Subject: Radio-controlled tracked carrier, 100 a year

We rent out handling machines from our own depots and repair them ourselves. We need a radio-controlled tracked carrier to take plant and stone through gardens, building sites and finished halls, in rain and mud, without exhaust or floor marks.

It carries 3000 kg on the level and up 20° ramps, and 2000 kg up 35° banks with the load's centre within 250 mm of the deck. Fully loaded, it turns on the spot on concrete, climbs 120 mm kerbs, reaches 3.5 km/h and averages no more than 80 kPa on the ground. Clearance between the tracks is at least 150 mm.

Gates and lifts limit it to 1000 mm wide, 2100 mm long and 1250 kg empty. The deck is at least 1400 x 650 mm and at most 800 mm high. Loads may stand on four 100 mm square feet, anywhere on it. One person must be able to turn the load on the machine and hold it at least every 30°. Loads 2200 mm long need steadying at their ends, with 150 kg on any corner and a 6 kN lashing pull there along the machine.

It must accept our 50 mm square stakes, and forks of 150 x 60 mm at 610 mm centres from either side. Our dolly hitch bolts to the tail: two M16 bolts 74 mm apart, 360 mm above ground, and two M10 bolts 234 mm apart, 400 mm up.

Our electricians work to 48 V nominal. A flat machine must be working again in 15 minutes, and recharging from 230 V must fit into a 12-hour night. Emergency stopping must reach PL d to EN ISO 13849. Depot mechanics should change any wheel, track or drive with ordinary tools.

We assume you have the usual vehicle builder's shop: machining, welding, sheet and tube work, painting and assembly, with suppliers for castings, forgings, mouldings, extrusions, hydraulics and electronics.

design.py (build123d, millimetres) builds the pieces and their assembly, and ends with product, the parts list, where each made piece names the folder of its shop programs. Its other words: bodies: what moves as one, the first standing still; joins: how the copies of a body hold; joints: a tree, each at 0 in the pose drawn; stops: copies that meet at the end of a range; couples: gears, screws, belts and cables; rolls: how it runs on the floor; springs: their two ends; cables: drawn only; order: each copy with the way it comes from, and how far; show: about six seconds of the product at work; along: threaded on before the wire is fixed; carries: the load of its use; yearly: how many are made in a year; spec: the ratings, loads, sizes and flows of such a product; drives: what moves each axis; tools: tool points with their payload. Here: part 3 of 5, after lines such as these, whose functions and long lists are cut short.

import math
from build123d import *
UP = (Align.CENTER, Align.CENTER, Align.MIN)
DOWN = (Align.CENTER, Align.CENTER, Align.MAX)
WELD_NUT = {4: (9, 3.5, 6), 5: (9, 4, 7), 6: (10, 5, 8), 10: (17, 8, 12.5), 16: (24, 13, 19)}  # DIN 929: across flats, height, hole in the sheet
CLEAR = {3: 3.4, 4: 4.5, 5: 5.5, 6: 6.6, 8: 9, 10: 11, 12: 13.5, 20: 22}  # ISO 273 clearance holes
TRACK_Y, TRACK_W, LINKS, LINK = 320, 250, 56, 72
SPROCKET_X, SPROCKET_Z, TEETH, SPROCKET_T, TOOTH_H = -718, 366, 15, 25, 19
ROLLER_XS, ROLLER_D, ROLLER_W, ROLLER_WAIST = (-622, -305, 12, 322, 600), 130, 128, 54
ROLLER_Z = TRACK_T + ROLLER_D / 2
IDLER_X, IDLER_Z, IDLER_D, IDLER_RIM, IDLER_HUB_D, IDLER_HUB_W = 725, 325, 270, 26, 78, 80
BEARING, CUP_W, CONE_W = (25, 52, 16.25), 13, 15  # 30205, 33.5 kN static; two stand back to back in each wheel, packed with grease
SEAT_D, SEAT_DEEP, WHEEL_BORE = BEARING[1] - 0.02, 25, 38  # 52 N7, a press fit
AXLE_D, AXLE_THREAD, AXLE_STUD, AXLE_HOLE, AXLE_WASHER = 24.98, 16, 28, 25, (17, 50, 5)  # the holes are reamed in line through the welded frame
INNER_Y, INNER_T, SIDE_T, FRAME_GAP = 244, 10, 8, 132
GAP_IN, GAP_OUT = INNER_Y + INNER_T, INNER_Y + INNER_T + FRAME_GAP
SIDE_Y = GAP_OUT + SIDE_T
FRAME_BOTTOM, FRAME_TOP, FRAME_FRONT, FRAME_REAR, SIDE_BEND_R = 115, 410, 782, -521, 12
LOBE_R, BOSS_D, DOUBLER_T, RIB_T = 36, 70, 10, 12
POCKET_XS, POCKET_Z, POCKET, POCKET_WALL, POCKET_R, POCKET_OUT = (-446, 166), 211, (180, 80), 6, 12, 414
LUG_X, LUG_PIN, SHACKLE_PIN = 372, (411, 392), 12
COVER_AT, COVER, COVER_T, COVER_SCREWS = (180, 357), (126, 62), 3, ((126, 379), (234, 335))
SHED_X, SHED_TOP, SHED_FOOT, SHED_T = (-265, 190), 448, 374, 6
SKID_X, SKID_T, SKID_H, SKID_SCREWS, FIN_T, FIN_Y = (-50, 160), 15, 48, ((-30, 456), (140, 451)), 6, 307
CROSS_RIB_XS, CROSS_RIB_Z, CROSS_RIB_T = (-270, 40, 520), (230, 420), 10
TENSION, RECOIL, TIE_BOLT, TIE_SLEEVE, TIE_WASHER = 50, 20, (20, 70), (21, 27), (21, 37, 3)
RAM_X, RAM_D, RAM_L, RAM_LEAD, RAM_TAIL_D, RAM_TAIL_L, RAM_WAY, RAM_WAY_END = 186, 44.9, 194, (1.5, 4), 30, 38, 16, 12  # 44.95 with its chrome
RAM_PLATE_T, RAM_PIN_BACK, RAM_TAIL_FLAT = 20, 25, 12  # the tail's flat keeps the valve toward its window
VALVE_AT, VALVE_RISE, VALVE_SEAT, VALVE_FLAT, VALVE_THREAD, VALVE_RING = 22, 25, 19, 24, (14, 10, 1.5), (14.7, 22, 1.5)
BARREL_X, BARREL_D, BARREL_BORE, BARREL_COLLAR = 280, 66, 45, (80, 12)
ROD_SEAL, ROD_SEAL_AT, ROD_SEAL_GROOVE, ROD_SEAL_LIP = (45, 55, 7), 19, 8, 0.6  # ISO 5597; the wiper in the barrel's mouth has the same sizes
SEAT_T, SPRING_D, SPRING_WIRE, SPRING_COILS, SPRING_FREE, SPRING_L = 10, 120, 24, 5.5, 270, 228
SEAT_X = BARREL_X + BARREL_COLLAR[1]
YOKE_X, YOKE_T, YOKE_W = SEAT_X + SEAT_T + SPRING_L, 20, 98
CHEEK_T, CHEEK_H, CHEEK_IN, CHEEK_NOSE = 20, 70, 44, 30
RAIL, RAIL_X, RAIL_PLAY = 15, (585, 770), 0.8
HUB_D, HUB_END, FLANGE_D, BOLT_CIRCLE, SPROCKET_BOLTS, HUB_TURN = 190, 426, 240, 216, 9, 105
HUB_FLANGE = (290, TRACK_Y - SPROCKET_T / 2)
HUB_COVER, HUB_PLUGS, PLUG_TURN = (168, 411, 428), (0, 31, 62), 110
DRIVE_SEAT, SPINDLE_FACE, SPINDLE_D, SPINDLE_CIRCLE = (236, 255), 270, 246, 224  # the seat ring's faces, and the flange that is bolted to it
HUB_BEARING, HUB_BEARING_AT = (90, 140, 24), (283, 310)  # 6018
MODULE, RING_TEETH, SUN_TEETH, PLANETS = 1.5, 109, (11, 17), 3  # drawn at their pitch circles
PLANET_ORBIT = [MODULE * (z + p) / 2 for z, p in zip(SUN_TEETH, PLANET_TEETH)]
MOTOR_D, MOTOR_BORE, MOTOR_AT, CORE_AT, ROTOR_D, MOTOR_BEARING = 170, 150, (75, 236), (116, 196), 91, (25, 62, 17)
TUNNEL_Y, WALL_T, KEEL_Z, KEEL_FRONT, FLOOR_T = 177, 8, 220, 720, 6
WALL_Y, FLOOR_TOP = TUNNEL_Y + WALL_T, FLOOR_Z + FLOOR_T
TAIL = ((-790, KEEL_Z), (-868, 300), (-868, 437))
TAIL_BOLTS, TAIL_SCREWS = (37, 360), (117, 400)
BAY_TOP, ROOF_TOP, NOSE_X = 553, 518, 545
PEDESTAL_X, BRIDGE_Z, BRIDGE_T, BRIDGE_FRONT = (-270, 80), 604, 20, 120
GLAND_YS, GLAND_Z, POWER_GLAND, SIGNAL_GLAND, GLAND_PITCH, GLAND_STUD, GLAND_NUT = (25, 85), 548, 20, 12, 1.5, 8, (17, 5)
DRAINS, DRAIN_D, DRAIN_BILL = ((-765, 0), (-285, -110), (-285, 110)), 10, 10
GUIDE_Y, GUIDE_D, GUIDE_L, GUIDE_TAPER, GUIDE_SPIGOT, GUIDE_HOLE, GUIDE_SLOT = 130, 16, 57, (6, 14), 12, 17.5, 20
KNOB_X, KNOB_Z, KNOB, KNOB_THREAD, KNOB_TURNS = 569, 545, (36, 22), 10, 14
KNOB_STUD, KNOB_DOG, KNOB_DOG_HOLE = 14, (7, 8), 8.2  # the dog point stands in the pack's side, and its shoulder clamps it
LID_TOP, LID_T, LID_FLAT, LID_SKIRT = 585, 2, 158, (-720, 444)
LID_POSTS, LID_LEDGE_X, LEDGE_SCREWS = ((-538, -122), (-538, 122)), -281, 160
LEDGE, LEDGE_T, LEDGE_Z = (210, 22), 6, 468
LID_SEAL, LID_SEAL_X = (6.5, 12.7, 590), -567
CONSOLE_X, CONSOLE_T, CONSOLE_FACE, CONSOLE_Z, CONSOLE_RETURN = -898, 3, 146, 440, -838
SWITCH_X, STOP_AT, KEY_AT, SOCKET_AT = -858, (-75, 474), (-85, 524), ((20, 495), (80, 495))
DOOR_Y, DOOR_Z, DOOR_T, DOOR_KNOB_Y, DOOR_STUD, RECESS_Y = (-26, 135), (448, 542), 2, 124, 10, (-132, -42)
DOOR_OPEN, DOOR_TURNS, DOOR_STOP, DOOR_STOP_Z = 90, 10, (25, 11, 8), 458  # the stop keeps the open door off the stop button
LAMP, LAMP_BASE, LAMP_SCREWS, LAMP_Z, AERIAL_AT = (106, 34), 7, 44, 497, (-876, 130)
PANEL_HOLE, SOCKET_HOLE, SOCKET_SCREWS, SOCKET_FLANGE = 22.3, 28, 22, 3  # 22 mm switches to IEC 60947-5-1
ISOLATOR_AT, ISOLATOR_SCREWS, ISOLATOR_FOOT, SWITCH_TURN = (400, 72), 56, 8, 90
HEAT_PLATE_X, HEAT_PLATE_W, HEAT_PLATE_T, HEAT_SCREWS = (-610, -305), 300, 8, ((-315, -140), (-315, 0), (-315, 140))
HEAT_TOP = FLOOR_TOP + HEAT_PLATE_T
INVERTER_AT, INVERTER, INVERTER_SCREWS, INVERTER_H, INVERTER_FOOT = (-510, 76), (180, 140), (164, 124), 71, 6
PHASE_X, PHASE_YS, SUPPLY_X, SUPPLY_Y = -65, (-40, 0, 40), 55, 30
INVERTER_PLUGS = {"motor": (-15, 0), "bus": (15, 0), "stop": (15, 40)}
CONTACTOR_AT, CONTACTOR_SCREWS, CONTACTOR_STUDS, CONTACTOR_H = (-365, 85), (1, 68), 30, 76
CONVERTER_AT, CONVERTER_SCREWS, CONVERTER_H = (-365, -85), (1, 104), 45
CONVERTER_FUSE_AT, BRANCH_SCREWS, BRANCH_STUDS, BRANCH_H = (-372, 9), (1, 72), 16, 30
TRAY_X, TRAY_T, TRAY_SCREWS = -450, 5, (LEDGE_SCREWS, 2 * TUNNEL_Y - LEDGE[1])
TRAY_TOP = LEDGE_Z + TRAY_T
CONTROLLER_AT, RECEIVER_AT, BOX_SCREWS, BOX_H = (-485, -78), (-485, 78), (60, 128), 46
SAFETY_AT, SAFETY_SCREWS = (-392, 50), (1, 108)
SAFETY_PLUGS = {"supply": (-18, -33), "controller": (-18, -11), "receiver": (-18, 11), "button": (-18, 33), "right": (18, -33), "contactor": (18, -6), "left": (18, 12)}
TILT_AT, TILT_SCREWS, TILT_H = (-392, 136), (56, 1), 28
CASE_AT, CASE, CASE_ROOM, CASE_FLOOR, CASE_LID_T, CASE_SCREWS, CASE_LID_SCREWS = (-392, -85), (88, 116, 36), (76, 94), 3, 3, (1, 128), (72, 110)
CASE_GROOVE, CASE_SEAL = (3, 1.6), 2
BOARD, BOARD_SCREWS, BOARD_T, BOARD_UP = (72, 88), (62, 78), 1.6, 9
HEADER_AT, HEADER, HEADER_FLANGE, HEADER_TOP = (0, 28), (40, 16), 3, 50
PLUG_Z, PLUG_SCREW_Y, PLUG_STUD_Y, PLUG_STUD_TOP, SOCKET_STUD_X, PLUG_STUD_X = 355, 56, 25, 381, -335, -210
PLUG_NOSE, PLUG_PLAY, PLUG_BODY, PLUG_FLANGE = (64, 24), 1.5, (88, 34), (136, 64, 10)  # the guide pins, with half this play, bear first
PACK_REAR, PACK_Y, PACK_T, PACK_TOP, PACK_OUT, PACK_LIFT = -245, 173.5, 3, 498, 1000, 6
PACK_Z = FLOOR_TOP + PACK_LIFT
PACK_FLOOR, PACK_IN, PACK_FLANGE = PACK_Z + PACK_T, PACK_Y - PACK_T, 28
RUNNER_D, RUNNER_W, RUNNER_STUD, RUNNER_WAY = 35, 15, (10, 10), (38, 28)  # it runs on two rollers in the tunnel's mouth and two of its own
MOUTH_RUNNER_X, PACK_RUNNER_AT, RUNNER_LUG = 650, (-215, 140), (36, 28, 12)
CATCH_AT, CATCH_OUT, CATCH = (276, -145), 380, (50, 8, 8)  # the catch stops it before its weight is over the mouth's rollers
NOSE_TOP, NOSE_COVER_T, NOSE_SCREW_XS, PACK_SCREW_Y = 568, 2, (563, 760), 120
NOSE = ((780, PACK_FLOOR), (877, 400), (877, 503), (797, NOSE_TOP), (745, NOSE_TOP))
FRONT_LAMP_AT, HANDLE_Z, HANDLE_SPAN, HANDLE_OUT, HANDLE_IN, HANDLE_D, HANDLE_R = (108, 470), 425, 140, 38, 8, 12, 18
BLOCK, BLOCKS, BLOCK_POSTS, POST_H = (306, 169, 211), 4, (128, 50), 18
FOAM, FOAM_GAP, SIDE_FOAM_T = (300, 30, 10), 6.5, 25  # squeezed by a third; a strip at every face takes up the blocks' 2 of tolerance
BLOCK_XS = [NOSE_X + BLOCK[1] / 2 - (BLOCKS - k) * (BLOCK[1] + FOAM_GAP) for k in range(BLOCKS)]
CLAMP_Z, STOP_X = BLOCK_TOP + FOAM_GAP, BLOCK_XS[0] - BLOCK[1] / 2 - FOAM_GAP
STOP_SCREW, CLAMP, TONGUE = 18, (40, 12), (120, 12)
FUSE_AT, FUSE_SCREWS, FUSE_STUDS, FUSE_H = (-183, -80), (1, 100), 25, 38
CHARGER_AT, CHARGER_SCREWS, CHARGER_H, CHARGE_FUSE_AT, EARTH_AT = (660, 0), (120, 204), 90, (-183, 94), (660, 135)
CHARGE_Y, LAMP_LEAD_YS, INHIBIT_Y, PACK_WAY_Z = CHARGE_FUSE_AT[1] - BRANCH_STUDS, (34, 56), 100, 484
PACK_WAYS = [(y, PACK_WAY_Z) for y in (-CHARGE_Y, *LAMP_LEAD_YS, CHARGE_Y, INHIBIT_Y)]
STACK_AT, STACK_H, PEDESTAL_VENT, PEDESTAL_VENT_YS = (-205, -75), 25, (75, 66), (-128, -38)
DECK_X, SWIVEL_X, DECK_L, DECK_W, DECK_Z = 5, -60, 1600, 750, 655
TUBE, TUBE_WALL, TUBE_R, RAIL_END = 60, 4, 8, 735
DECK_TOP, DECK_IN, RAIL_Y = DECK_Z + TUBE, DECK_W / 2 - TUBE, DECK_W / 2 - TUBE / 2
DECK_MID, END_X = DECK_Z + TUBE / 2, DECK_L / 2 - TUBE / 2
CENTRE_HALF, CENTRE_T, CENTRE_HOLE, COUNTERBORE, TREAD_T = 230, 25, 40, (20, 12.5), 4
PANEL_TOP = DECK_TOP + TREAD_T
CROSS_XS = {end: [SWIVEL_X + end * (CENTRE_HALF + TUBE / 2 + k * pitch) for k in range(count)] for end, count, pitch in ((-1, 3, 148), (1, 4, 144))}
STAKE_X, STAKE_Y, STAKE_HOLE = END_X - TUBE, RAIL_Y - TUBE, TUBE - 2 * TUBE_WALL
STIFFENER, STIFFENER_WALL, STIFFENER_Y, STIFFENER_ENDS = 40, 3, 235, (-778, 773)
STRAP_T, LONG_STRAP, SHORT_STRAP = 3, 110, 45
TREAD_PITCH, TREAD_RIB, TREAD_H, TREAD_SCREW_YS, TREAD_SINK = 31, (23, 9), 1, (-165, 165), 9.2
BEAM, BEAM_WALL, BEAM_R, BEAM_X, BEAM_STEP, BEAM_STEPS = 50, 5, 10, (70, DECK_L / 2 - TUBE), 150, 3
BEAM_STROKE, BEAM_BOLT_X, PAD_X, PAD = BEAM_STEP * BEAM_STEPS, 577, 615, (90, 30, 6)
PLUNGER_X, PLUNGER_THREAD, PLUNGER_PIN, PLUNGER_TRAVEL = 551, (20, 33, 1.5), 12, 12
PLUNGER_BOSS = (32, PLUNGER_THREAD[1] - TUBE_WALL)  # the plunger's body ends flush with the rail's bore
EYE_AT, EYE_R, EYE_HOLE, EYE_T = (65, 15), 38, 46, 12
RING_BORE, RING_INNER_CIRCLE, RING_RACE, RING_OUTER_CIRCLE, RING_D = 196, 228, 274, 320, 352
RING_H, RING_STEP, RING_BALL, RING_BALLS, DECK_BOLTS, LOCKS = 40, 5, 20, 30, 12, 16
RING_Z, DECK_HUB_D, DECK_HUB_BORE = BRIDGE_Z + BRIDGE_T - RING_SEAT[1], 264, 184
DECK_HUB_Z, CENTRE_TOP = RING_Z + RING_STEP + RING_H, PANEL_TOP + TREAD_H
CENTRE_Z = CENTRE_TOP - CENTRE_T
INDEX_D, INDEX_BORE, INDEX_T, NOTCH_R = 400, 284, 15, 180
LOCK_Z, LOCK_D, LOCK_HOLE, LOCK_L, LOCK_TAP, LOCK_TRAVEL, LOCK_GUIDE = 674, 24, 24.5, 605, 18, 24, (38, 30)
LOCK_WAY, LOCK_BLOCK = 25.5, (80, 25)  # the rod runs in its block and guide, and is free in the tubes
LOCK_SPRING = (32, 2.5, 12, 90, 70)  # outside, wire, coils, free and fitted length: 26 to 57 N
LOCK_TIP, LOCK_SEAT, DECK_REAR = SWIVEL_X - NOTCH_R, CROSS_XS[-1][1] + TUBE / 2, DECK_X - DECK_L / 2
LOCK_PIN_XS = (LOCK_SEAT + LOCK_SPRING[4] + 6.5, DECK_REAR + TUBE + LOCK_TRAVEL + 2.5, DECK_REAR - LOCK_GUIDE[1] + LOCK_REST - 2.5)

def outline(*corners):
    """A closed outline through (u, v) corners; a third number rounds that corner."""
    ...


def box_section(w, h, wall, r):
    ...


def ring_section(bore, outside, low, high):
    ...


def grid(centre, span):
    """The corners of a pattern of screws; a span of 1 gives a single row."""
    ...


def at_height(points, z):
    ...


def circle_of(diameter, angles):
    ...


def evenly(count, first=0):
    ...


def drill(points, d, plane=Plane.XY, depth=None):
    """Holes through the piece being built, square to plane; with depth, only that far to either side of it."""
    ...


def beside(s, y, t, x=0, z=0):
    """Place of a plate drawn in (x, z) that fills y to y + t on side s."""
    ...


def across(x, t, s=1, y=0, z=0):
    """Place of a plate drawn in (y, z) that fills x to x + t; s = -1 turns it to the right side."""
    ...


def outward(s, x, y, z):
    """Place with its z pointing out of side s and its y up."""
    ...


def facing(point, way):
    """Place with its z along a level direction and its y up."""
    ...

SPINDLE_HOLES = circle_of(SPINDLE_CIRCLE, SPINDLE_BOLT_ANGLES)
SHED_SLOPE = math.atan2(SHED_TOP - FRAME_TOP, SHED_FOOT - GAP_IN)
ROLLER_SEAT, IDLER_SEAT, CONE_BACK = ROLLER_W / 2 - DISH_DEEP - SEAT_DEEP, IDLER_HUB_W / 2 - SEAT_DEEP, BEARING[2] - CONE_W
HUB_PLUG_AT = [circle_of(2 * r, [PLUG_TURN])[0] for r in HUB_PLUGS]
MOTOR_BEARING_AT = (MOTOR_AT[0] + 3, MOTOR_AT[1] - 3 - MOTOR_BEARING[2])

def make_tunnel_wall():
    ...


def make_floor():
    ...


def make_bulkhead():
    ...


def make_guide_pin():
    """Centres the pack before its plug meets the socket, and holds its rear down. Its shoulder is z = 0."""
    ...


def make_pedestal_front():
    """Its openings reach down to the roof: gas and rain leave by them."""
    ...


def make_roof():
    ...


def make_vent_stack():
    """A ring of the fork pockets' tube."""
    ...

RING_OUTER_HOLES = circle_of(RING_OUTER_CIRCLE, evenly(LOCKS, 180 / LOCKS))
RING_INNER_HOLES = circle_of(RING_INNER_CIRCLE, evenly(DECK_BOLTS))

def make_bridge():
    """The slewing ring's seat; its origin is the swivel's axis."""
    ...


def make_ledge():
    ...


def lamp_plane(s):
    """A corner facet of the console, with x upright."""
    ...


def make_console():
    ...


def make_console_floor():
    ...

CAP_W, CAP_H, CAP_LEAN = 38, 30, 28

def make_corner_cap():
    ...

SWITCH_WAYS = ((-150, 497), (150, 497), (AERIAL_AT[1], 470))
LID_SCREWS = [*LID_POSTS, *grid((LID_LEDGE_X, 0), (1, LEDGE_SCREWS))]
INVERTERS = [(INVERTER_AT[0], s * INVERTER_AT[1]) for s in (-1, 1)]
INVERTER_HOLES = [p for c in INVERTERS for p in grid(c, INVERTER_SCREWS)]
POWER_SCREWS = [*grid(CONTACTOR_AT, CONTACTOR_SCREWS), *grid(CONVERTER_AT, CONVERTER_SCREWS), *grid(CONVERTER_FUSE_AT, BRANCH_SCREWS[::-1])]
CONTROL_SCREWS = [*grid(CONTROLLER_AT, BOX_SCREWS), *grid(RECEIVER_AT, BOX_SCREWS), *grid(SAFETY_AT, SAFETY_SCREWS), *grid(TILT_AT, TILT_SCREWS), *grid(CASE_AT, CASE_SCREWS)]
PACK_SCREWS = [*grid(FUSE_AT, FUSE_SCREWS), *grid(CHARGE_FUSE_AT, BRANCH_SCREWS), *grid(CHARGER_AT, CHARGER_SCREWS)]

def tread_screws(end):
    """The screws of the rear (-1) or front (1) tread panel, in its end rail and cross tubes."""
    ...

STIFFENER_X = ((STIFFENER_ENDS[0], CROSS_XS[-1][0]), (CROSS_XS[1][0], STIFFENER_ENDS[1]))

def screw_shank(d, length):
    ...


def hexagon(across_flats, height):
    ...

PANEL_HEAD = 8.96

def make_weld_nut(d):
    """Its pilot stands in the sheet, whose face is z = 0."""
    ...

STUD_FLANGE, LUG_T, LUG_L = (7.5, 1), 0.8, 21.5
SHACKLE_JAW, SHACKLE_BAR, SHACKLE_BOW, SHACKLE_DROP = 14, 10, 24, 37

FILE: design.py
def make_shackle_bow():
    """The pin lies along x, and the bow hangs toward -y."""
    eye = (SHACKLE_JAW + SHACKLE_BAR) / 2
    with BuildPart() as bow:
        with BuildLine() as path:
            neck = circle_of(2 * SHACKLE_BOW, [35])[0]
            loop = ThreePointArc((-neck[0], neck[1] - SHACKLE_DROP), (0, -SHACKLE_DROP - SHACKLE_BOW), (neck[0], neck[1] - SHACKLE_DROP))
            TangentArc(loop @ 1, (eye + 1, -6), tangent=loop % 1)
            TangentArc(loop @ 0, (-eye - 1, -6), tangent=-(loop % 0))
        with BuildSketch(Plane(path.wire() @ 0, z_dir=path.wire() % 0)):
            Circle(SHACKLE_BAR / 2 - 0.2)
        sweep(path=path.wire())
        with Locations((-eye - 0.75, 0, 0), (eye + 0.75, 0, 0)):
            Cylinder(12.5, SHACKLE_BAR + 1.5, rotation=(0, 90, 0))
        drill([(0, 0)], SHACKLE_PIN, Plane.YZ)
    return bow.part


def make_shackle_pin():
    half = SHACKLE_JAW / 2 + SHACKLE_BAR + 1.5
    with BuildPart() as pin:
        revolve(outline((-half - 3, 0), (half + 3, 0), (half + 3, 9), (half, 9), (half, SHACKLE_PIN / 2), (-half - 2, SHACKLE_PIN / 2), (-half - 3, SHACKLE_PIN / 2 - 1)), Axis.X)
        with Locations((half + 10, 0, 0)):
            Cylinder(9, 5)
            Hole(3)
    return pin.part


def ring_race():
    return Pos(0, 0, (RING_H + RING_STEP) / 2) * Torus(RING_RACE / 2, RING_BALL / 2 + 0.05, mode=Mode.PRIVATE)


def make_slewing_outer_ring():
    with BuildPart() as ring:
        revolve(ring_section(RING_RACE + 3, RING_D, 0, RING_H), Axis.Z)
        add(ring_race(), mode=Mode.SUBTRACT)
        drill(RING_OUTER_HOLES, CLEAR[12])
    return ring.part


def make_slewing_inner_ring():
    with BuildPart() as ring:
        revolve(ring_section(RING_BORE, RING_RACE - 3, RING_STEP, RING_STEP + RING_H), Axis.Z)
        add(ring_race(), mode=Mode.SUBTRACT)
        drill(RING_INNER_HOLES, 12)
    return ring.part


def make_slewing_balls():
    with BuildPart() as balls:
        revolve(ring_section(RING_RACE - 2.8, RING_RACE + 2.8, RING_STEP + 1, RING_H - 1), Axis.Z)
        with Locations(*[Location((u, v, (RING_H + RING_STEP) / 2), (0, 0, a)) * Rot(0, 90, 0) for a in evenly(RING_BALLS, 3) for u, v in circle_of(RING_RACE, [a])]):
            Sphere(RING_BALL / 2)
    return balls.part


PLUNGER_HEX = (22, 10)


def make_plunger_body():
    with BuildPart() as body:
        add(screw_shank(*PLUNGER_THREAD[:2]))
        with BuildSketch():
            RegularPolygon(PLUNGER_HEX[0] / 2, 6, major_radius=False)
        extrude(amount=PLUNGER_HEX[1])
        Hole(PLUNGER_PIN / 2 + 0.03)
    return body.part


def make_plunger_pin():
    r, low, tip = PLUNGER_PIN / 2, PLUNGER_HEX[1] + 0.3, -PLUNGER_THREAD[1] - PLUNGER_TRAVEL
    with BuildPart() as pin:
        revolve(Plane.XZ * outline((0, tip), (r - 1, tip), (r, tip + 1), (r, low), (10, low), (10, low + 9, 10), (17, low + 20, 4), (13, low + 32, 9), (0, low + 32)), Axis.Z)
    return pin.part


def make_knob_screw(d, stud, outside, high):
    """A star grip on a stud."""
    with BuildPart() as knob:
        with BuildSketch(Plane.XY.offset(high / 2)) as star:
            Circle(outside / 2)
            with PolarLocations(0.56 * outside, 7):
                Circle(0.13 * outside, mode=Mode.SUBTRACT)
            fillet(star.vertices(), 0.06 * outside)
        extrude(amount=high / 2)
        chamfer(knob.faces().sort_by(Axis.Z)[-1].edges(), 0.8)
        Cylinder(0.28 * outside, high / 2, align=UP)
        add(screw_shank(d, stud))
    return knob.part


def make_pack_knob():
    with BuildPart() as knob:
        add(make_knob_screw(KNOB_THREAD, KNOB_STUD, *KNOB))
        add(Pos(0, 0, -KNOB_STUD) * screw_shank(*KNOB_DOG))
    return knob.part


def make_t_handle():
    with BuildPart() as handle:
        extrude(outline((-10, 0), (10, 0), (8, 27, 9), (38, 30, 4), (38, 38, 3), (0, 42, 150), (-38, 38, 3), (-38, 30, 4), (-8, 27, 9)).rotate(Axis.X, 90), amount=8, both=True)
        fillet(handle.edges().filter_by(lambda e: abs(abs(e.center().Y) - 8) < 0.01 and e.center().Z > 1), 2.5)
        add(screw_shank(8, 14))
    return handle.part


HINGE_D, HINGE_L = 10, 40


def make_hinge_half(pin):
    """Half of a weld-on bullet hinge, upright on z = 0."""
    with BuildPart() as half:
        Cylinder(HINGE_D / 2, HINGE_L / 2, align=DOWN if pin else UP)
        fillet(half.edges().filter_by(GeomType.CIRCLE).sort_by(Axis.Z)[0 if pin else -1], 3.6)
        Cylinder(2.75 if pin else 2.85, 14 if pin else 15, align=UP, mode=Mode.ADD if pin else Mode.SUBTRACT)
    return half.part


def make_lamp_base():
    with BuildPart() as base:
        with BuildSketch():
            SlotOverall(*LAMP)
        extrude(amount=LAMP_BASE)
        fillet(base.edges().group_by(Axis.Z)[-1], 3)
        drill([(-LAMP_SCREWS, 0), (LAMP_SCREWS, 0)], CLEAR[4])
    return base.part


def make_lamp_lens():
    with BuildPart() as lens:
        with BuildSketch(Plane.XY.offset(LAMP_BASE)):
            RectangleRounded(2 * LAMP_SCREWS - 14, LAMP[1] - 12, 7)
        extrude(amount=8)
        fillet(lens.edges().group_by(Axis.Z)[-1], 5)
    return lens.part


def make_cable_gland(d):  # EN 62444
    across_flats, high, bore = {12: (15, 22, 5.2), 20: (24, 27, 12.2)}[d]
    with BuildPart() as gland:
        add([screw_shank(d, GLAND_STUD), hexagon(across_flats, 4), Pos(0, 0, 7) * hexagon(across_flats, high - 13)])
        Cylinder(d / 2, high, align=UP)
        fillet(gland.edges().group_by(Axis.Z)[-1], 2)
        Hole(bore / 2)
    return gland.part


SOCKET_DEEP = 32


def make_panel_socket():
    with BuildPart() as socket:
        with BuildSketch():
            SlotOverall(2 * SOCKET_SCREWS + 12, SOCKET_HOLE + 6)
        extrude(amount=SOCKET_FLANGE)
        Cylinder(SOCKET_HOLE / 2 + 1.5, 14, align=UP)  # its cap
        fillet(socket.edges().group_by(Axis.Z)[-1], 3)
        Cylinder(SOCKET_HOLE / 2 - 0.3, SOCKET_DEEP, align=DOWN)
        drill([(-SOCKET_SCREWS, 0), (SOCKET_SCREWS, 0)], CLEAR[4])
    return socket.part


def switch_body(collar, high):
    with BuildPart() as body:
        Cylinder(collar / 2, high, align=UP)
        chamfer(body.edges().group_by(Axis.Z)[-1], 1.2)
        Cylinder(11, 14, align=DOWN)
    return body.part


SWITCH_DEEP = 47


def make_stop_body():
    return switch_body(29.5, 11)


def make_stop_head():
    """It stands 8 proud of the console and 10 proud of the key, more than its stroke."""
    with BuildPart() as head:
        revolve(Plane.XZ * outline((0, 11), (11, 11), (11, 29), (20, 29, 1.5), (20, 48, 9.5), (0, 48)), Axis.Z)
    return head.part


def make_key_body():
    with BuildPart() as body:
        add(switch_body(30, 9))
        with Locations((0, 11.5, -1)):
            Box(3, 2.4, 2)
    return body.part


def make_key():
    with BuildPart() as key:
        with Locations((0, 0, 9)):
            Cylinder(9.5, 2, align=UP)
            Box(2, 8, 16, align=UP)
        with BuildSketch(Plane.YZ):
            with Locations((0, 28)):
                RectangleRounded(24, 20, 7)
            with Locations((0, 33)):
                Circle(2.5, mode=Mode.SUBTRACT)
        extrude(amount=1, both=True)
    return key.part


def make_switch_nut():
    with BuildPart() as nut:
        with Locations((0, 0, -CONSOLE_T)):
            Cylinder(14.3, 5, align=DOWN)
        drill(circle_of(29.2, evenly(12)), 2.4)
        drill([(0, 0)], 22)
    return nut.part


def make_switch_contacts(blocks):
    with BuildPart() as contacts:
        with Locations((0, 0, -14)):
            Box(29.5, 29.5, 6, align=DOWN)
        with Locations((0, 0, -20)):
            with GridLocations(10, 1, blocks, 1):
                Box(9.7, 38, SWITCH_DEEP - 20, align=DOWN)
    return contacts.part


def make_aerial():
    """A wire whip that hangs from its screwed foot and curves back."""
    with BuildPart() as aerial:
        with BuildLine(Plane.XZ) as path:
            Line((0, -10), (0, -30))
            RadiusArc((0, -30), (-62, -128), 110)
        with BuildSketch(Plane.XY.offset(-10)):
            Circle(1.5)
        sweep(path=path.line)
        Cylinder(5, 14, align=DOWN)
        Cylinder(3, 8, align=UP)
    return aerial.part


FOOT_T = 4


def housed(size, screws, high, posts=(), screw=5, foot_t=FOOT_T):
    """A sealed case on a foot with screw holes; posts are (x, y, diameter) terminals and plugs that end at the height high."""
    foot = [max(s + 16, w) for s, w in zip(screws, size)]
    with BuildPart() as case:
        with BuildSketch():
            RectangleRounded(*size, 6)
        extrude(amount=high - 10, taper=1)
        chamfer(case.edges().group_by(Axis.Z)[-1], 2)
        with BuildSketch():
            RectangleRounded(*foot, 6)
        extrude(amount=foot_t)
        for x, y, d in posts:
            with Locations((x, y, high)):
                Cylinder(d / 2, 11, align=DOWN)
        drill(grid((0, 0), screws), CLEAR[screw])
    return case.part


def make_inverter():
    return housed((INVERTER[0] - 30, INVERTER[1]), INVERTER_SCREWS, INVERTER_H,
                  [*[(PHASE_X, y, 14) for y in PHASE_YS], (SUPPLY_X, -SUPPLY_Y, 16), (SUPPLY_X, SUPPLY_Y, 16), *[(*at, 22) for at in INVERTER_PLUGS.values()]], 6, INVERTER_FOOT)


def make_contactor():
    return housed((90, 52), CONTACTOR_SCREWS, CONTACTOR_H, [(-CONTACTOR_STUDS, 0, 18), (CONTACTOR_STUDS, 0, 18), (0, 12, 10)])


def make_converter():
    return housed((60, 88), CONVERTER_SCREWS, CONVERTER_H, [(0, y, 12) for y in (-28, 0, 28)])


BOX_PLUGS = (-36, -12, 12, 36)


def make_controller():
    return housed((84, 112), BOX_SCREWS, BOX_H, [(x, y, 16) for x in (-25, 25) for y in BOX_PLUGS])


def make_receiver():
    return housed((84, 112), BOX_SCREWS, BOX_H, [(25, BOX_PLUGS[0], 16), (25, BOX_PLUGS[1], 14), (-25, BOX_PLUGS[2], 10)])


def make_safety_relay():
    return housed((70, 92), SAFETY_SCREWS, BOX_H, [(*at, 14) for at in SAFETY_PLUGS.values()])


def case_band(wide):
    """A band that follows the middle of the groove round the case's room."""
    middle = [size + 6 for size in CASE_ROOM]
    return box_section(middle[0] + wide, middle[1] + wide, wide, 6 + wide / 2)


def make_board_case():
    with BuildPart() as case:
        with BuildSketch():
            RectangleRounded(CASE[0], CASE_SCREWS[1] + 12, 6)
        extrude(amount=FOOT_T)
        with BuildSketch():
            RectangleRounded(*CASE[:2], 6)
        extrude(amount=CASE[2])
        with BuildSketch(Plane.XY.offset(CASE_FLOOR)):
            RectangleRounded(*CASE_ROOM, 3)
        extrude(amount=CASE[2], mode=Mode.SUBTRACT)
        extrude(Plane.XY.offset(CASE[2]) * case_band(CASE_GROOVE[0]), amount=-CASE_GROOVE[1], mode=Mode.SUBTRACT)
        with Locations(*grid((0, 0), BOARD_SCREWS)):
            Cylinder(3.5, BOARD_UP, align=UP)
        drill(grid((0, 0), BOARD_SCREWS), 3, Plane.XY.offset(BOARD_UP), BOARD_UP - 2)
        drill(grid((0, 0), CASE_LID_SCREWS), 3, Plane.XY.offset(CASE[2]), 8)
        drill(grid((0, 0), CASE_SCREWS), CLEAR[5])
    return case.part


def make_case_seal():
    with BuildPart() as seal:
        extrude(case_band(CASE_SEAL), amount=CASE_SEAL)
    return seal.part

def make_case_lid():
    with BuildPart() as lid:
        with BuildSketch():
            RectangleRounded(*CASE[:2], 6)
            with Locations(HEADER_AT):
                RectangleRounded(HEADER[0] + 0.6, HEADER[1] + 0.6, 4.3, mode=Mode.SUBTRACT)
        extrude(amount=CASE_LID_T)
        drill(grid((0, 0), CASE_LID_SCREWS), CLEAR[3])
    return lid.part


def make_board_header():
    """With the harness's plug in it. It stands on the board, and its flange seals under the case's lid."""
    low = BOARD_UP + BOARD_T
    with BuildPart() as header:
        with BuildSketch():
            RectangleRounded(*HEADER, 4)
        extrude(amount=HEADER_TOP - low)
        with BuildSketch(Plane.XY.offset(CASE[2] - low)):
            RectangleRounded(*[size + 2 * HEADER_FLANGE for size in HEADER], 4 + HEADER_FLANGE)
        extrude(amount=-HEADER_FLANGE)
    return header.part


def make_inclinometer():
    return housed((40, 40), TILT_SCREWS, TILT_H, [(0, 0, 14)])


def make_fuse():
    return housed((28, 84), FUSE_SCREWS, FUSE_H, [(0, -FUSE_STUDS, 16), (0, FUSE_STUDS, 16)])


def make_branch_fuse():
    return housed((24, 56), BRANCH_SCREWS, BRANCH_H, [(0, -BRANCH_STUDS, 12), (0, BRANCH_STUDS, 12)])


INHIBIT_PLUG = (10, CHARGE_Y)


def make_charger():
    return housed((140, 188), CHARGER_SCREWS, CHARGER_H, [*[(-30, s * CHARGE_Y, 14) for s in (-1, 1)], (*INHIBIT_PLUG, 12), (45, 0, 16)])


ISOLATOR_H, ISOLATOR_GLAND = 42, (-38, 13, 30)


def isolator_spindle(play=0):
    """The handle's spindle, whose collar is captive in the body."""
    r, collar, low = 6 + play, 10 + play, ISOLATOR_H - 16 - play
    return Plane.XZ * outline((0, low), (collar, low), (collar, ISOLATOR_H - 10 + play), (r, ISOLATOR_H - 10 + play), (r, ISOLATOR_H), (0, ISOLATOR_H))


def make_isolator():
    x, y, z = ISOLATOR_GLAND
    with BuildPart() as body:
        with BuildSketch():
            RectangleRounded(ISOLATOR_SCREWS + 18, ISOLATOR_SCREWS + 18, 6)
        extrude(amount=ISOLATOR_FOOT)
        with BuildSketch():
            RectangleRounded(42, 52, 5)
        extrude(amount=ISOLATOR_H)
        with Locations(*[Location((x, s * y, z), (0, 90, 0)) for s in (-1, 1)]):
            Cylinder(10, 18, align=UP)
        revolve(isolator_spindle(0.1), Axis.Z, mode=Mode.SUBTRACT)
        drill(grid((0, 0), (ISOLATOR_SCREWS, ISOLATOR_SCREWS)), CLEAR[6])
    return body.part


def make_isolator_handle():
    with BuildPart() as handle:
        with Locations((0, 0, ISOLATOR_H)):
            Cylinder(17, 8, align=UP)
        with BuildSketch(Plane.XY.offset(ISOLATOR_H + 4)):
            with Locations((20, 0)):
                SlotOverall(90, 18)
        extrude(amount=12)
        fillet(handle.edges().group_by(Axis.Z)[-1], 3)
        revolve(isolator_spindle(), Axis.Z)
    return handle.part


SOCKET_FACE, PLUG_IN = PEDESTAL_X[0], 20


def connector_half(face, way, stud_x):
    """A flange behind a wall at x = face, and a block with two power studs and a pilot plug on top."""
    with BuildPart() as half:
        with BuildSketch(Plane.YZ.offset(face)):
            with Locations((0, PLUG_Z)):
                RectangleRounded(*PLUG_BODY, 5)
        extrude(amount=stud_x - face + way * 14)
        with BuildSketch(Plane.YZ.offset(face)):
            with Locations((0, PLUG_Z)):
                RectangleRounded(*PLUG_FLANGE[:2], 10)
        extrude(amount=-PLUG_FLANGE[2])
        for y, d in ((-PLUG_STUD_Y, 18), (0, 14), (PLUG_STUD_Y, 18)):
            with Locations((stud_x, y, PLUG_STUD_TOP)):
                Cylinder(d / 2, 10, align=DOWN)
        drill(grid((0, PLUG_Z), (2 * PLUG_SCREW_Y, 1)), CLEAR[6], Plane.YZ)
    return half.part


def make_pack_plug():
    with BuildPart() as plug:
        add(connector_half(PACK_REAR, 1, PLUG_STUD_X))
        with BuildSketch(Plane.YZ.offset(PACK_REAR)):
            with Locations((0, PLUG_Z)):
                RectangleRounded(*PLUG_NOSE, 4)
        extrude(amount=SOCKET_FACE - PLUG_IN - PACK_REAR)
        chamfer(plug.edges().group_by(Axis.X)[0], 2)
    return plug.part


def make_pack_socket():
    with BuildPart() as socket:
        add(connector_half(SOCKET_FACE, -1, SOCKET_STUD_X))
        with BuildSketch(Plane.YZ.offset(SOCKET_FACE)):
            with Locations((0, PLUG_Z)):
                RectangleRounded(*[size + 2 * PLUG_PLAY for size in PLUG_NOSE], 4 + PLUG_PLAY)
        extrude(amount=-PLUG_IN - 1, mode=Mode.SUBTRACT)
    return socket.part


def make_battery():
    with BuildPart() as block:
        Box(*BLOCK, align=UP)
        chamfer(block.edges().filter_by(Axis.Z) + block.edges().group_by(Axis.Z)[0], 4)
        with Locations(*[(s * BLOCK_POSTS[0], -BLOCK_POSTS[1], BLOCK[2]) for s in (-1, 1)]):
            Cylinder(10, POST_H, align=UP)
    return block.part


# ---------------------------------------------------------------- where every copy stands; of a pair, the right one comes first

PAIR, FLIP, HERE = (-1, 1), Rot(180, 0, 0), [Location()]
AHEAD, ASTERN, ABOVE, BELOW = (1, 0, 0), (-1, 0, 0), (0, 0, 1), (0, 0, -1)


def within(places, *inner):
    return [p * q for p in places for q in inner]


def both_ends(z):
    return Pos(0, 0, z), FLIP * Pos(0, 0, z)


def behind(places, t):
    """On the back of a sheet whose face the places lie on."""
    return within(places, Pos(0, 0, -t) * FLIP)


def shed_place(s):
    up = Vector(0, s * math.sin(SHED_SLOPE), math.cos(SHED_SLOPE))
    return Location(Plane(origin=Vector(0, s * GAP_IN, SHED_TOP) + up * (SHED_T if s < 0 else 0), x_dir=AHEAD, z_dir=up * s))


def valve_way(s):
    return (0, s * math.cos(math.radians(VALVE_RISE)), math.sin(math.radians(VALVE_RISE)))


def ranged(x):
    """In line with the tensioners."""
    return [across(x, 0, 1, s * TRACK_Y, IDLER_Z) for s in PAIR]


ROLLERS = [beside(s, TRACK_Y, 0, x, ROLLER_Z) for s in PAIR for x in ROLLER_XS]
AXLE_ENDS = [p for s in PAIR for x in ROLLER_XS for p in (outward(s, x, SIDE_Y + DOUBLER_T, ROLLER_Z), outward(-s, x, -INNER_Y, ROLLER_Z))]
IDLERS = [beside(s, TRACK_Y, 0, IDLER_X, IDLER_Z) for s in PAIR]
CHEEKS = within(IDLERS, *both_ends(CHEEK_IN))
WHEEL_BEARINGS = within(ROLLERS, *both_ends(ROLLER_SEAT)) + within(IDLERS, *both_ends(IDLER_SEAT))
RAMS = [Location(Plane(origin=(RAM_X, s * TRACK_Y, IDLER_Z), x_dir=valve_way(s), z_dir=AHEAD)) for s in PAIR]
VALVE_SEATS = within(RAMS, Pos(VALVE_SEAT, 0, VALVE_AT) * Rot(0, 90, 0))
SHACKLES = [outward(s, x, *LUG_PIN) for s in PAIR for x in (FRAME_REAR + RIB_T / 2, LUG_X)]
DRIVES = [outward(s, SPROCKET_X, 0, SPROCKET_Z) for s in PAIR]
HUBS = [DRIVES[0] * Rot(0, 0, HUB_TURN), DRIVES[1] * Rot(0, 0, 180 - HUB_TURN)]
HUB_BEARINGS, MOTOR_BEARINGS = (within(DRIVES, *[Pos(0, 0, z) for z in at]) for at in (HUB_BEARING_AT, MOTOR_BEARING_AT))
STOP_BUTTON, KEY_SWITCH = ([facing((SWITCH_X, *at), ASTERN)] for at in (STOP_AT, KEY_AT))
PANEL_SOCKETS = [facing((SWITCH_X, *at), ASTERN) * Rot(0, 0, 90) for at in SOCKET_AT]
MAINS_INLET = [facing((NOSE[1][0], 0, FRONT_LAMP_AT[1]), AHEAD)]
LAMPS = [*[Location(lamp_plane(s)) for s in PAIR], *[facing((NOSE[1][0], s * FRONT_LAMP_AT[0], FRONT_LAMP_AT[1]), AHEAD) for s in PAIR]]
DOOR_MID = sum(DOOR_Z) / 2
DOOR_HINGE = (CONSOLE_X - HINGE_D / 2, DOOR_Y[0] - 4, DOOR_MID)
BOARD_CASE = [Pos(*CASE_AT, TRAY_TOP)]
SWIVEL = [Pos(SWIVEL_X, 0, RING_Z)]
CORNERS = [(end, s) for end in (-1, 1) for s in PAIR]
BEAMS = [Location(Plane(origin=(DECK_X, s * RAIL_Y, DECK_MID), x_dir=(end, 0, 0), z_dir=(0, 0, -end * s))) for end, s in CORNERS]
PLUNGERS = [*[outward(-s, DECK_X + end * PLUNGER_X, PLUNGER_BOSS[1] - DECK_IN, DECK_MID) for end, s in CORNERS], Pos(*CATCH_AT, ROOF_TOP + PLUNGER_BOSS[1])]
RUNNERS = [outward(-s, x, -y, z) for x, y, z in ((MOUTH_RUNNER_X, TUNNEL_Y, PACK_Z - RUNNER_D / 2), (*PACK_RUNNER_AT, FLOOR_TOP + RUNNER_D / 2)) for s in PAIR]
SOCKETS_AT = [*grid((DECK_X, 0), (2 * STAKE_X, 2 * STAKE_Y)), *grid((SWIVEL_X, 0), (1, 2 * STAKE_Y)), *grid((DECK_X, 0), (2 * END_X, 2 * RAIL_Y))]
SKID_SEATS = [outward(s, x, FIN_Y + FIN_T + SKID_T, z) for s in PAIR for x, z in SKID_SCREWS]
SKID_WASHER, LOCK_WASHER, LOCK_PIN_L, RAM_PIN_L, PAD_NUT = (6.4, 18, 1.6), (25, 44, 4), 35, 40, 4
LAMP_HOLES = within(LAMPS, *at_height(grid((0, 0), (2 * LAMP_SCREWS, 1)), 0))
OUTLET_HOLES = within(PANEL_SOCKETS + MAINS_INLET, *at_height(grid((0, 0), (2 * SOCKET_SCREWS, 1)), 0))
HITCH_BOLTS, HITCH_SCREWS = ([facing((TAIL[1][0], s * y, z), ASTERN) for s in PAIR] for y, z in (TAIL_BOLTS, TAIL_SCREWS))
DOOR_HOLE = [facing((CONSOLE_X, DOOR_KNOB_Y, DOOR_MID), ASTERN)]
CLAMP_HOLE = [Pos(STOP_X - STOP_SCREW, 0, CLAMP_Z)]
PLUG_HOLES, SOCKET_HOLES = ([facing((x, s * PLUG_SCREW_Y, PLUG_Z), ASTERN) for s in PAIR] for x in (PACK_REAR, SOCKET_FACE))
PACK_LID_HOLES = [Pos(PACK_REAR + STOP_SCREW, y, PACK_TOP) for y in (-PACK_SCREW_Y, 0, PACK_SCREW_Y)]
NOSE_HOLES = [Pos(x, s * PACK_SCREW_Y, NOSE_TOP) for x in NOSE_SCREW_XS for s in PAIR]
SIGNAL_GLANDS = [facing((SWITCH_X + CONSOLE_T, *at), AHEAD) for at in SWITCH_WAYS] + [facing((NOSE_X + PACK_T, *at), AHEAD) for at in PACK_WAYS]
EARTH_STUDS = [Pos(*EARTH_AT, PACK_FLOOR), Pos(*EARTH_AT, NOSE_TOP) * FLIP]
EARTH_LUGS = [stud * Pos(0, 0, STUD_FLANGE[1] + k * LUG_T) * Rot(0, 0, turn) for stud, k, turn in ((EARTH_STUDS[0], 0, 0), (EARTH_STUDS[0], 1, 180), (EARTH_STUDS[1], 0, 180))]
BLOCK_MID, BLOCK_PAIRS = PACK_FLOOR + BLOCK[2] / 2, (sum(BLOCK_XS[:2]) / 2, sum(BLOCK_XS[2:]) / 2)

# Sheet too thin for a thread has a nut welded behind it
WELD_NUTS = [(d, sheet, place) for d, sheet, t, holes in (
    (16, "Floor-1", FLOOR_T, HITCH_BOLTS), (10, "Floor-1", FLOOR_T, HITCH_SCREWS), (4, "Console-1", CONSOLE_T, LAMP_HOLES[:4]), (5, "Console-1", CONSOLE_T, DOOR_HOLE),
    (6, "Console floor-1", 0, [Pos(*AERIAL_AT, CONSOLE_Z) * FLIP]), (4, "Switch plate-1", CONSOLE_T, OUTLET_HOLES[:4]), (5, "Pack floor-1", PACK_T, at_height(PACK_SCREWS, PACK_FLOOR)),
    (6, "Pack rear wall-1", PACK_T, PACK_LID_HOLES + PLUG_HOLES), (6, "Pack front wall-1", PACK_T, NOSE_HOLES[:2]), (6, "Battery stop-1", PACK_T, CLAMP_HOLE),
    (6, "Nose plate-1", PACK_T, NOSE_HOLES[2:]), (4, "Nose plate-1", PACK_T, LAMP_HOLES[4:] + OUTLET_HOLES[4:])) for place in behind(holes, t)]

PLACES = {
    "Floor": HERE,
    "Tunnel wall": [beside(s, TUNNEL_Y, WALL_T) for s in PAIR],
    "Bulkhead": [across(PEDESTAL_X[0], WALL_T)],
    "Guide pin": [facing((PEDESTAL_X[0] + WALL_T, s * GUIDE_Y, PLUG_Z), AHEAD) for s in PAIR],
    **{f"Weld nut M{d}": [place for size, _, place in WELD_NUTS if size == d] for d in WELD_NUT},
    "Roof": [Pos(0, 0, ROOF_TOP - FLOOR_T)],
    "Vent stack": [Pos(*STACK_AT, ROOF_TOP) * Rot(0, 0, 90)],
    "Pedestal front": [across(PEDESTAL_X[1] - WALL_T, WALL_T)],
    "Bridge": [Pos(SWIVEL_X, 0, BRIDGE_Z)],
    "Ledge": [*at_height(grid((TRAY_X, 0), (1, TRAY_SCREWS[1])), LEDGE_Z - LEDGE_T), Pos(LID_LEDGE_X, 0, LID_TOP - LID_T - LEDGE_T) * Rot(0, 0, 90)],
    "Console": HERE,
    "Console floor": [Pos(0, 0, CONSOLE_Z - CONSOLE_T)],
    "Corner cap": [facing(lamp_plane(s).origin, lamp_plane(s).z_dir) * Pos(0, BAY_TOP - LAMP_Z, -CONSOLE_T) * Rot(-CAP_LEAN, 0, 0) for s in PAIR],
    "Switch plate": HERE,
    "Door stop": [Pos(CONSOLE_X, DOOR_HINGE[1] + HINGE_D / 2 - DOOR_T, DOOR_STOP_Z)],
    "Motor collar": [beside(s, WALL_Y, INNER_Y - WALL_Y, SPROCKET_X, SPROCKET_Z) for s in PAIR],
    "Cross rib": [across(x - CROSS_RIB_T / 2, CROSS_RIB_T, s) for s in PAIR for x in CROSS_RIB_XS],
    "Inner plate": [beside(s, INNER_Y, INNER_T) for s in PAIR],
    "Drive seat": within(DRIVES, Pos(0, 0, DRIVE_SEAT[0])),
    "Fork pocket": [beside(s, WALL_Y, POCKET_OUT - WALL_Y, x, POCKET_Z) for s in PAIR for x in POCKET_XS],
    "End rib": [across(FRAME_REAR, RIB_T, s) for s in PAIR],
    "Ram plate": [across(RAM_X - RAM_PLATE_T, RAM_PLATE_T, s) for s in PAIR],
    "Fork rail": [across(RAIL_X[0], 0, 1, s * y, IDLER_Z + v * (CHEEK_H / 2 + RAIL_PLAY + RAIL / 2)) for s in PAIR for y in (GAP_IN + RAIL / 2, GAP_OUT - RAIL / 2) for v in (-1, 1)],
    "Right side plate": [beside(-1, SIDE_Y, 0)],
    "Left side plate": [beside(1, SIDE_Y, 0)],
    "Rear doubler": [beside(s, SIDE_Y, DOUBLER_T) for s in PAIR],
    "Front doubler": [beside(s, SIDE_Y, DOUBLER_T) for s in PAIR],
    "Axle boss": [beside(s, SIDE_Y, DOUBLER_T, x, ROLLER_Z) for s in PAIR for x in ROLLER_XS[1:-1]],
    "Shackle lug": [across(LUG_X - RIB_T / 2, RIB_T, s) for s in PAIR],
    "Skid fin": [beside(s, FIN_Y, FIN_T) for s in PAIR],
    "Mud shed": [shed_place(s) for s in PAIR],
    "Track skid": [beside(s, FIN_Y + FIN_T, SKID_T) for s in PAIR],
    "Skid washer": SKID_SEATS,
    "Skid screw": within(SKID_SEATS, Pos(0, 0, SKID_WASHER[2])),
    "Access cover": [beside(s, SIDE_Y, COVER_T) for s in PAIR],
    "Cover screw": [outward(s, x, SIDE_Y + COVER_T, z) for s in PAIR for x, z in COVER_SCREWS],
    "Shackle bow": SHACKLES,
    "Shackle pin": SHACKLES,
    "Track": [beside(s, TRACK_Y, 0) for s in PAIR],

    "Roller": ROLLERS,
    "Roller tube": within(ROLLERS, Pos(0, 0, -ROLLER_SEAT - CONE_BACK)),
    "Roller axle": [beside(s, (INNER_Y + SIDE_Y + DOUBLER_T) / 2, 0, x, ROLLER_Z) for s in PAIR for x in ROLLER_XS],
    "Axle washer": AXLE_ENDS,
    "Axle nut": within(AXLE_ENDS, Pos(0, 0, AXLE_WASHER[2])),
    "Bearing inner ring": WHEEL_BEARINGS,
    "Bearing outer ring": WHEEL_BEARINGS,
    "Wheel seal": behind(WHEEL_BEARINGS, -SEAT_DEEP),
    "Spacer": within(WHEEL_BEARINGS, Pos(0, 0, BEARING[2])),
    "Idler": IDLERS,
    "Idler tube": within(IDLERS, Pos(0, 0, -IDLER_SEAT - CONE_BACK)),
    "Idler axle": IDLERS,
    "Fork cheek": CHEEKS,
    "Idler screw": within(CHEEKS, Pos(0, 0, CHEEK_T)),
    "Yoke": ranged(YOKE_X),
    "Tie sleeve": ranged(YOKE_X - RECOIL),
    "Tie washer": ranged(YOKE_X + YOKE_T),
    "Tie bolt": ranged(YOKE_X + YOKE_T + TIE_WASHER[2]),
    "Recoil spring": ranged(SEAT_X + SEAT_T),
    "Spring seat": ranged(SEAT_X),
    "Cylinder barrel": ranged(BARREL_X),
    "Ram": RAMS,
    "Ram seal": ranged(BARREL_X + ROD_SEAL_AT),
    "Ram wiper": ranged(BARREL_X),
    "Ram pin": within(RAMS, Pos(0, 0, -RAM_PIN_BACK) * Rot(0, 90, 0)),
    "Valve seal": VALVE_SEATS,
    "Grease valve": within(VALVE_SEATS, Pos(0, 0, VALVE_RING[2])),

    **dict.fromkeys(("Spindle", "Face seal", "Planet carrier", "Motor housing", "Motor stator", "Motor rotor", "Brake magnet", "Brake armature", "Brake disc",
                     "Encoder ring", "Encoder reader", "Brake cap"), DRIVES),
    "Gear hub": HUBS,
    "Hub cover": HUBS,
    "Hub plug": within(HUBS, *at_height(HUB_PLUG_AT, HUB_COVER[2] - 4)),
    "Hub bearing inner ring": HUB_BEARINGS,
    "Hub bearing outer ring": HUB_BEARINGS,
    "First planet": within(DRIVES, *at_height(circle_of(2 * PLANET_ORBIT[0], evenly(PLANETS, 90)), 0)),
    "Second planet": within(DRIVES, *at_height(circle_of(2 * PLANET_ORBIT[1], evenly(PLANETS, 90)), 0)),
    "Motor winding": within(DRIVES, Pos(0, 0, CORE_AT[0]) * FLIP, Pos(0, 0, CORE_AT[1])),
    "Motor bearing inner ring": MOTOR_BEARINGS,
    "Motor bearing outer ring": MOTOR_BEARINGS,
    "Drive bolt": within(DRIVES, *at_height(SPINDLE_HOLES, SPINDLE_FACE)),
    "Sprocket": [beside(s, HUB_FLANGE[1], SPROCKET_T, SPROCKET_X, SPROCKET_Z) for s in PAIR],
    "Sprocket screw": within(HUBS, *at_height(circle_of(BOLT_CIRCLE, evenly(SPROCKET_BOLTS)), HUB_FLANGE[1] + SPROCKET_T)),

    "Drain valve": at_height(DRAINS[:1], KEEL_Z + FLOOR_T) + at_height(DRAINS[1:], FLOOR_TOP),
    "Heat plate": [Pos(0, 0, FLOOR_TOP)],
    "Heat plate screw": at_height(HEAT_SCREWS, HEAT_TOP),
    "Inverter": at_height(INVERTERS, HEAT_TOP),
    "Inverter screw": at_height(INVERTER_HOLES, HEAT_TOP + INVERTER_FOOT),
    "Main contactor": [Pos(*CONTACTOR_AT, HEAT_TOP)],
    "Converter": [Pos(*CONVERTER_AT, HEAT_TOP)],
    "Converter fuse": [Pos(*CONVERTER_FUSE_AT, HEAT_TOP) * Rot(0, 0, 90)],
    "Power screw": at_height(POWER_SCREWS, HEAT_TOP + FOOT_T),
    "Control tray": [Pos(0, 0, LEDGE_Z)],
    "Tray screw": at_height(grid((TRAY_X, 0), TRAY_SCREWS), TRAY_TOP),
    "Lid post": at_height(LID_POSTS, TRAY_TOP),
    "Post screw": within(at_height(LID_POSTS, LEDGE_Z), FLIP),
    "Controller": [Pos(*CONTROLLER_AT, TRAY_TOP)],
    "Receiver": [Pos(*RECEIVER_AT, TRAY_TOP)],
    "Safety relay": [Pos(*SAFETY_AT, TRAY_TOP)],
    "Inclinometer": [Pos(*TILT_AT, TRAY_TOP)],
    "Control screw": at_height(CONTROL_SCREWS, TRAY_TOP + FOOT_T),
    "Board case": BOARD_CASE,
    "Relay board": within(BOARD_CASE, Pos(0, 0, BOARD_UP)),
    "Board header": within(BOARD_CASE, Pos(*HEADER_AT, BOARD_UP + BOARD_T)),
    "Board screw": within(BOARD_CASE, *at_height(grid((0, 0), BOARD_SCREWS), BOARD_UP + BOARD_T)),
    "Case seal": within(BOARD_CASE, Pos(0, 0, CASE[2] - CASE_GROOVE[1])),
    "Case lid": within(BOARD_CASE, Pos(0, 0, CASE[2])),
    "Case screw": within(BOARD_CASE, *at_height(grid((0, 0), CASE_LID_SCREWS), CASE[2] + CASE_LID_T)),
    "Pack socket": HERE,
    "Socket screw": within(SOCKET_HOLES, Pos(0, 0, PLUG_FLANGE[2])),
    "Power gland": [facing((x, y, GLAND_Z), way) for x, way in zip(PEDESTAL_X, (ASTERN, AHEAD)) for y in GLAND_YS],
    "Signal gland": SIGNAL_GLANDS,
    "Gland nut": behind(SIGNAL_GLANDS, CONSOLE_T),
    "Isolator": [Pos(*ISOLATOR_AT, ROOF_TOP)],
    "Isolator handle": [Pos(*ISOLATOR_AT, ROOF_TOP)],
    "Isolator screw": at_height(grid(ISOLATOR_AT, (ISOLATOR_SCREWS, ISOLATOR_SCREWS)), ROOF_TOP + ISOLATOR_FOOT),
    **dict.fromkeys(("Stop button body", "Stop button head", "Stop button nut", "Stop button contacts"), STOP_BUTTON),
    **dict.fromkeys(("Key switch body", "Key", "Key switch nut", "Key switch contacts"), KEY_SWITCH),
    "Power outlet": PANEL_SOCKETS[:1],
    "Service socket": PANEL_SOCKETS[1:],
    "Mains inlet": MAINS_INLET,
    "Outlet screw": within(OUTLET_HOLES, Pos(0, 0, SOCKET_FLANGE)),
    "Lamp base": LAMPS,
    "Lamp lens": LAMPS,
    "Lamp screw": within(LAMP_HOLES, Pos(0, 0, LAMP_BASE)),
    "Aerial": [Pos(*AERIAL_AT, CONSOLE_Z - CONSOLE_T)],
    "Door": [across(CONSOLE_X - DOOR_T, DOOR_T)],
    "Hinge pin half": [Pos(DOOR_HINGE)],
    "Hinge socket half": [Pos(DOOR_HINGE)],
    "Door knob": within(DOOR_HOLE, Pos(0, 0, DOOR_T)),
    "Hitch bolt": HITCH_BOLTS,
    "Hitch screw": HITCH_SCREWS,
    "Lid seal": [Pos(LID_SEAL_X, s * TUNNEL_Y, BAY_TOP) * Rot(0, 0, 90 - 90 * s) for s in PAIR],
    "Rear lid": HERE,
    "Lid screw": at_height(LID_SCREWS, LID_TOP),

    "Runner stud": RUNNERS,
    "Runner": RUNNERS,
    "Runner lug": [beside(s, PACK_RUNNER_AT[1], RUNNER_LUG[2], PACK_RUNNER_AT[0], PACK_Z) for s in PAIR],
    "Pack floor": [Pos(0, 0, PACK_Z)],
    "Pack side": [beside(s, PACK_IN, PACK_T) for s in PAIR],
    "Pack rear wall": [Pos(PACK_REAR, 0, 0)],
    "Pack front wall": [Pos(NOSE_X, 0, 0)],
    "Battery stop": [Pos(STOP_X, 0, 0) * Rot(0, 0, 180)],
    "Nose plate": HERE,
    "Pack handle": [Pos(NOSE[1][0], 0, HANDLE_Z)],
    "Battery": [Pos(x, 0, PACK_FLOOR) * Rot(0, 0, 90 * (-1) ** k) for k, x in enumerate(BLOCK_XS)],
    "Foam strip": [*[across(x + FOAM[2] / 2, 0, z=BLOCK_MID) for x in (STOP_X, *[u + BLOCK[1] / 2 for u in BLOCK_XS[:-1]], NOSE_X - FOAM[2])],
                   *[Pos(x, 0, CLAMP_Z - FOAM[2] / 2) for x in BLOCK_PAIRS]],
    "Side foam": [beside(s, PACK_IN - SIDE_FOAM_T / 2, 0, x, BLOCK_MID + 2 * FOAM[1]) for s in PAIR for x in BLOCK_PAIRS],
    "Battery clamp": [Pos(0, 0, CLAMP_Z)],
    "Clamp screw": within(CLAMP_HOLE, Pos(0, 0, CLAMP[1])),
    "Charge fuse": [Pos(*CHARGE_FUSE_AT, PACK_FLOOR)],
    "Earth stud": EARTH_STUDS,
    "Earth lug": EARTH_LUGS,
    "Earth nut": within(EARTH_LUGS[1:], Pos(0, 0, LUG_T)),
    "Main fuse": [Pos(*FUSE_AT, PACK_FLOOR)],
    "Charger": [Pos(*CHARGER_AT, PACK_FLOOR)],
    "Pack screw": at_height(PACK_SCREWS, PACK_FLOOR + FOOT_T),
    "Pack plug": HERE,
    "Plug screw": within(PLUG_HOLES, Pos(0, 0, PLUG_FLANGE[2])),
    "Pack lid": [Pos(0, 0, PACK_TOP)],
    "Pack catch": [beside(1, CATCH_AT[1] - CATCH[2] / 2, CATCH[2], CATCH_AT[0] - PLUNGER_PIN / 2 - CATCH_OUT, PACK_TOP + NOSE_COVER_T)],
    "Pack lid screw": within(PACK_LID_HOLES, Pos(0, 0, NOSE_COVER_T)),
    "Nose cover": HERE,
    "Nose cover screw": within(NOSE_HOLES, Pos(0, 0, NOSE_COVER_T)),
    "Pack knob": [outward(s, KNOB_X, PACK_Y + KNOB_STUD, KNOB_Z) for s in PAIR],

    **dict.fromkeys(("Slewing outer ring", "Slewing balls", "Slewing inner ring"), SWIVEL),
    "Index plate": within(SWIVEL, Pos(0, 0, RING_H)),
    "Ring bolt": within(SWIVEL, *at_height(RING_OUTER_HOLES, RING_H + INDEX_T)),
    "Deck hub": [Pos(SWIVEL_X, 0, DECK_HUB_Z)],
    "Centre plate": [Pos(SWIVEL_X, 0, CENTRE_Z)],
    "Deck bolt": within([Pos(SWIVEL_X, 0, 0)], *at_height(RING_INNER_HOLES, CENTRE_TOP - COUNTERBORE[1])),
    "Side rail": [Pos(DECK_X, s * RAIL_Y, DECK_MID) * Rot(0, 0, 90 + 90 * s) for s in PAIR],
    "End rail": [Pos(DECK_X + end * END_X, 0, DECK_MID) * Rot(0, 0, 90 * end) for end in (-1, 1)],
    "Cross tube": [Pos(x, 0, DECK_MID) * Rot(0, 0, 90) for end in (-1, 1) for x in CROSS_XS[end]],
    "Stake socket": within(at_height(SOCKETS_AT, DECK_Z), Rot(0, -90, 0)),
    "Socket bar": at_height(SOCKETS_AT[:6], DECK_Z),
    "Rear stiffener": [Pos(0, s * STIFFENER_Y, DECK_Z - STIFFENER / 2) for s in PAIR],
    "Front stiffener": [Pos(0, s * STIFFENER_Y, DECK_Z - STIFFENER / 2) for s in PAIR],
    "Long strap": [Pos(STIFFENER_X[0][0], s * STIFFENER_Y, DECK_Z) for s in PAIR],
    "Short strap": [Pos(x, s * STIFFENER_Y, DECK_Z) for s in PAIR for x in (STIFFENER_X[0][1] - SHORT_STRAP, STIFFENER_X[1][0], STIFFENER_X[1][1] - SHORT_STRAP)],
    "Rail pad": [Pos(DECK_X + end * PAD_X, s * RAIL_Y, DECK_Z - PAD[2]) for end, s in CORNERS],

    "Pad screw": [Pos(DECK_X + end * PAD_X, s * RAIL_Y, DECK_MID - BEAM / 2 - 0.2 - 16) * FLIP for end, s in CORNERS],  # set to 0.2 under the beam
    "Pad nut": [Pos(DECK_X + end * PAD_X, s * RAIL_Y, DECK_Z - PAD[2]) * FLIP for end, s in CORNERS],
    "Rear tread panel": [Pos(0, 0, DECK_TOP)],
    "Front tread panel": [Pos(0, 0, DECK_TOP)],
    "Panel screw": at_height(tread_screws(-1) + tread_screws(1), PANEL_TOP - (TREAD_SINK - PANEL_HEAD) / 2),
    "Beam": BEAMS,
    "Lashing eye": [p * Pos(END_X, 0, end * s * (TUBE + EYE_T) / 2 - EYE_T / 2) for p, (end, s) in zip(BEAMS, CORNERS)],
    "Stop bolt": [outward(s, DECK_X + end * BEAM_BOLT_X, DECK_W / 2, DECK_MID) for end, s in CORNERS],
    "Plunger body": PLUNGERS,
    "Plunger pin": PLUNGERS,
    "Plunger boss": PLUNGERS,
    "Lock block": [across(SWIVEL_X - CENTRE_HALF, LOCK_BLOCK[1])],
    "Lock guide": [facing((DECK_REAR, 0, LOCK_Z), ASTERN)],
    "Lock rod": [Pos(LOCK_TIP, 0, LOCK_Z)],
    "Lock spring": [facing((LOCK_SEAT, 0, LOCK_Z), AHEAD)],
    "Lock washer": [facing((LOCK_SEAT + LOCK_SPRING[4], 0, LOCK_Z), AHEAD)],
    "Lock pin": [Pos(x, 0, LOCK_Z) for x in LOCK_PIN_XS],
    "Lock handle": [facing((LOCK_TIP - LOCK_L, 0, LOCK_Z), ASTERN) * Rot(0, 0, 90)],
}


def copies(name, piece):
    return [place * piece for place in PLACES[name]]


if __name__ == "__main__":
    assembly = Compound(children=[
        *copies("Floor", make_floor()),  # Floor
        *copies("Tunnel wall", make_tunnel_wall()),  # Tunnel wall
        *copies("Bulkhead", make_bulkhead()),  # Bulkhead
        *copies("Guide pin", make_guide_pin()),  # Guide pin
        *copies("Weld nut M4", make_weld_nut(4)),  # Weld nut M4
        *copies("Weld nut M5", make_weld_nut(5)),  # Weld nut M5
        *copies("Weld nut M6", make_weld_nut(6)),  # Weld nut M6
        *copies("Weld nut M10", make_weld_nut(10)),  # Weld nut M10
        *copies("Weld nut M16", make_weld_nut(16)),  # Weld nut M16
        *copies("Roof", make_roof()),  # Roof
        *copies("Vent stack", make_vent_stack()),  # Vent stack
        *copies("Pedestal front", make_pedestal_front()),  # Pedestal front
        *copies("Bridge", make_bridge()),  # Bridge
        *copies("Ledge", make_ledge()),  # Ledge
        *copies("Console", make_console()),  # Console
        *copies("Console floor", make_console_floor()),  # Console floor
        *copies("Corner cap", make_corner_cap()),  # Corner cap
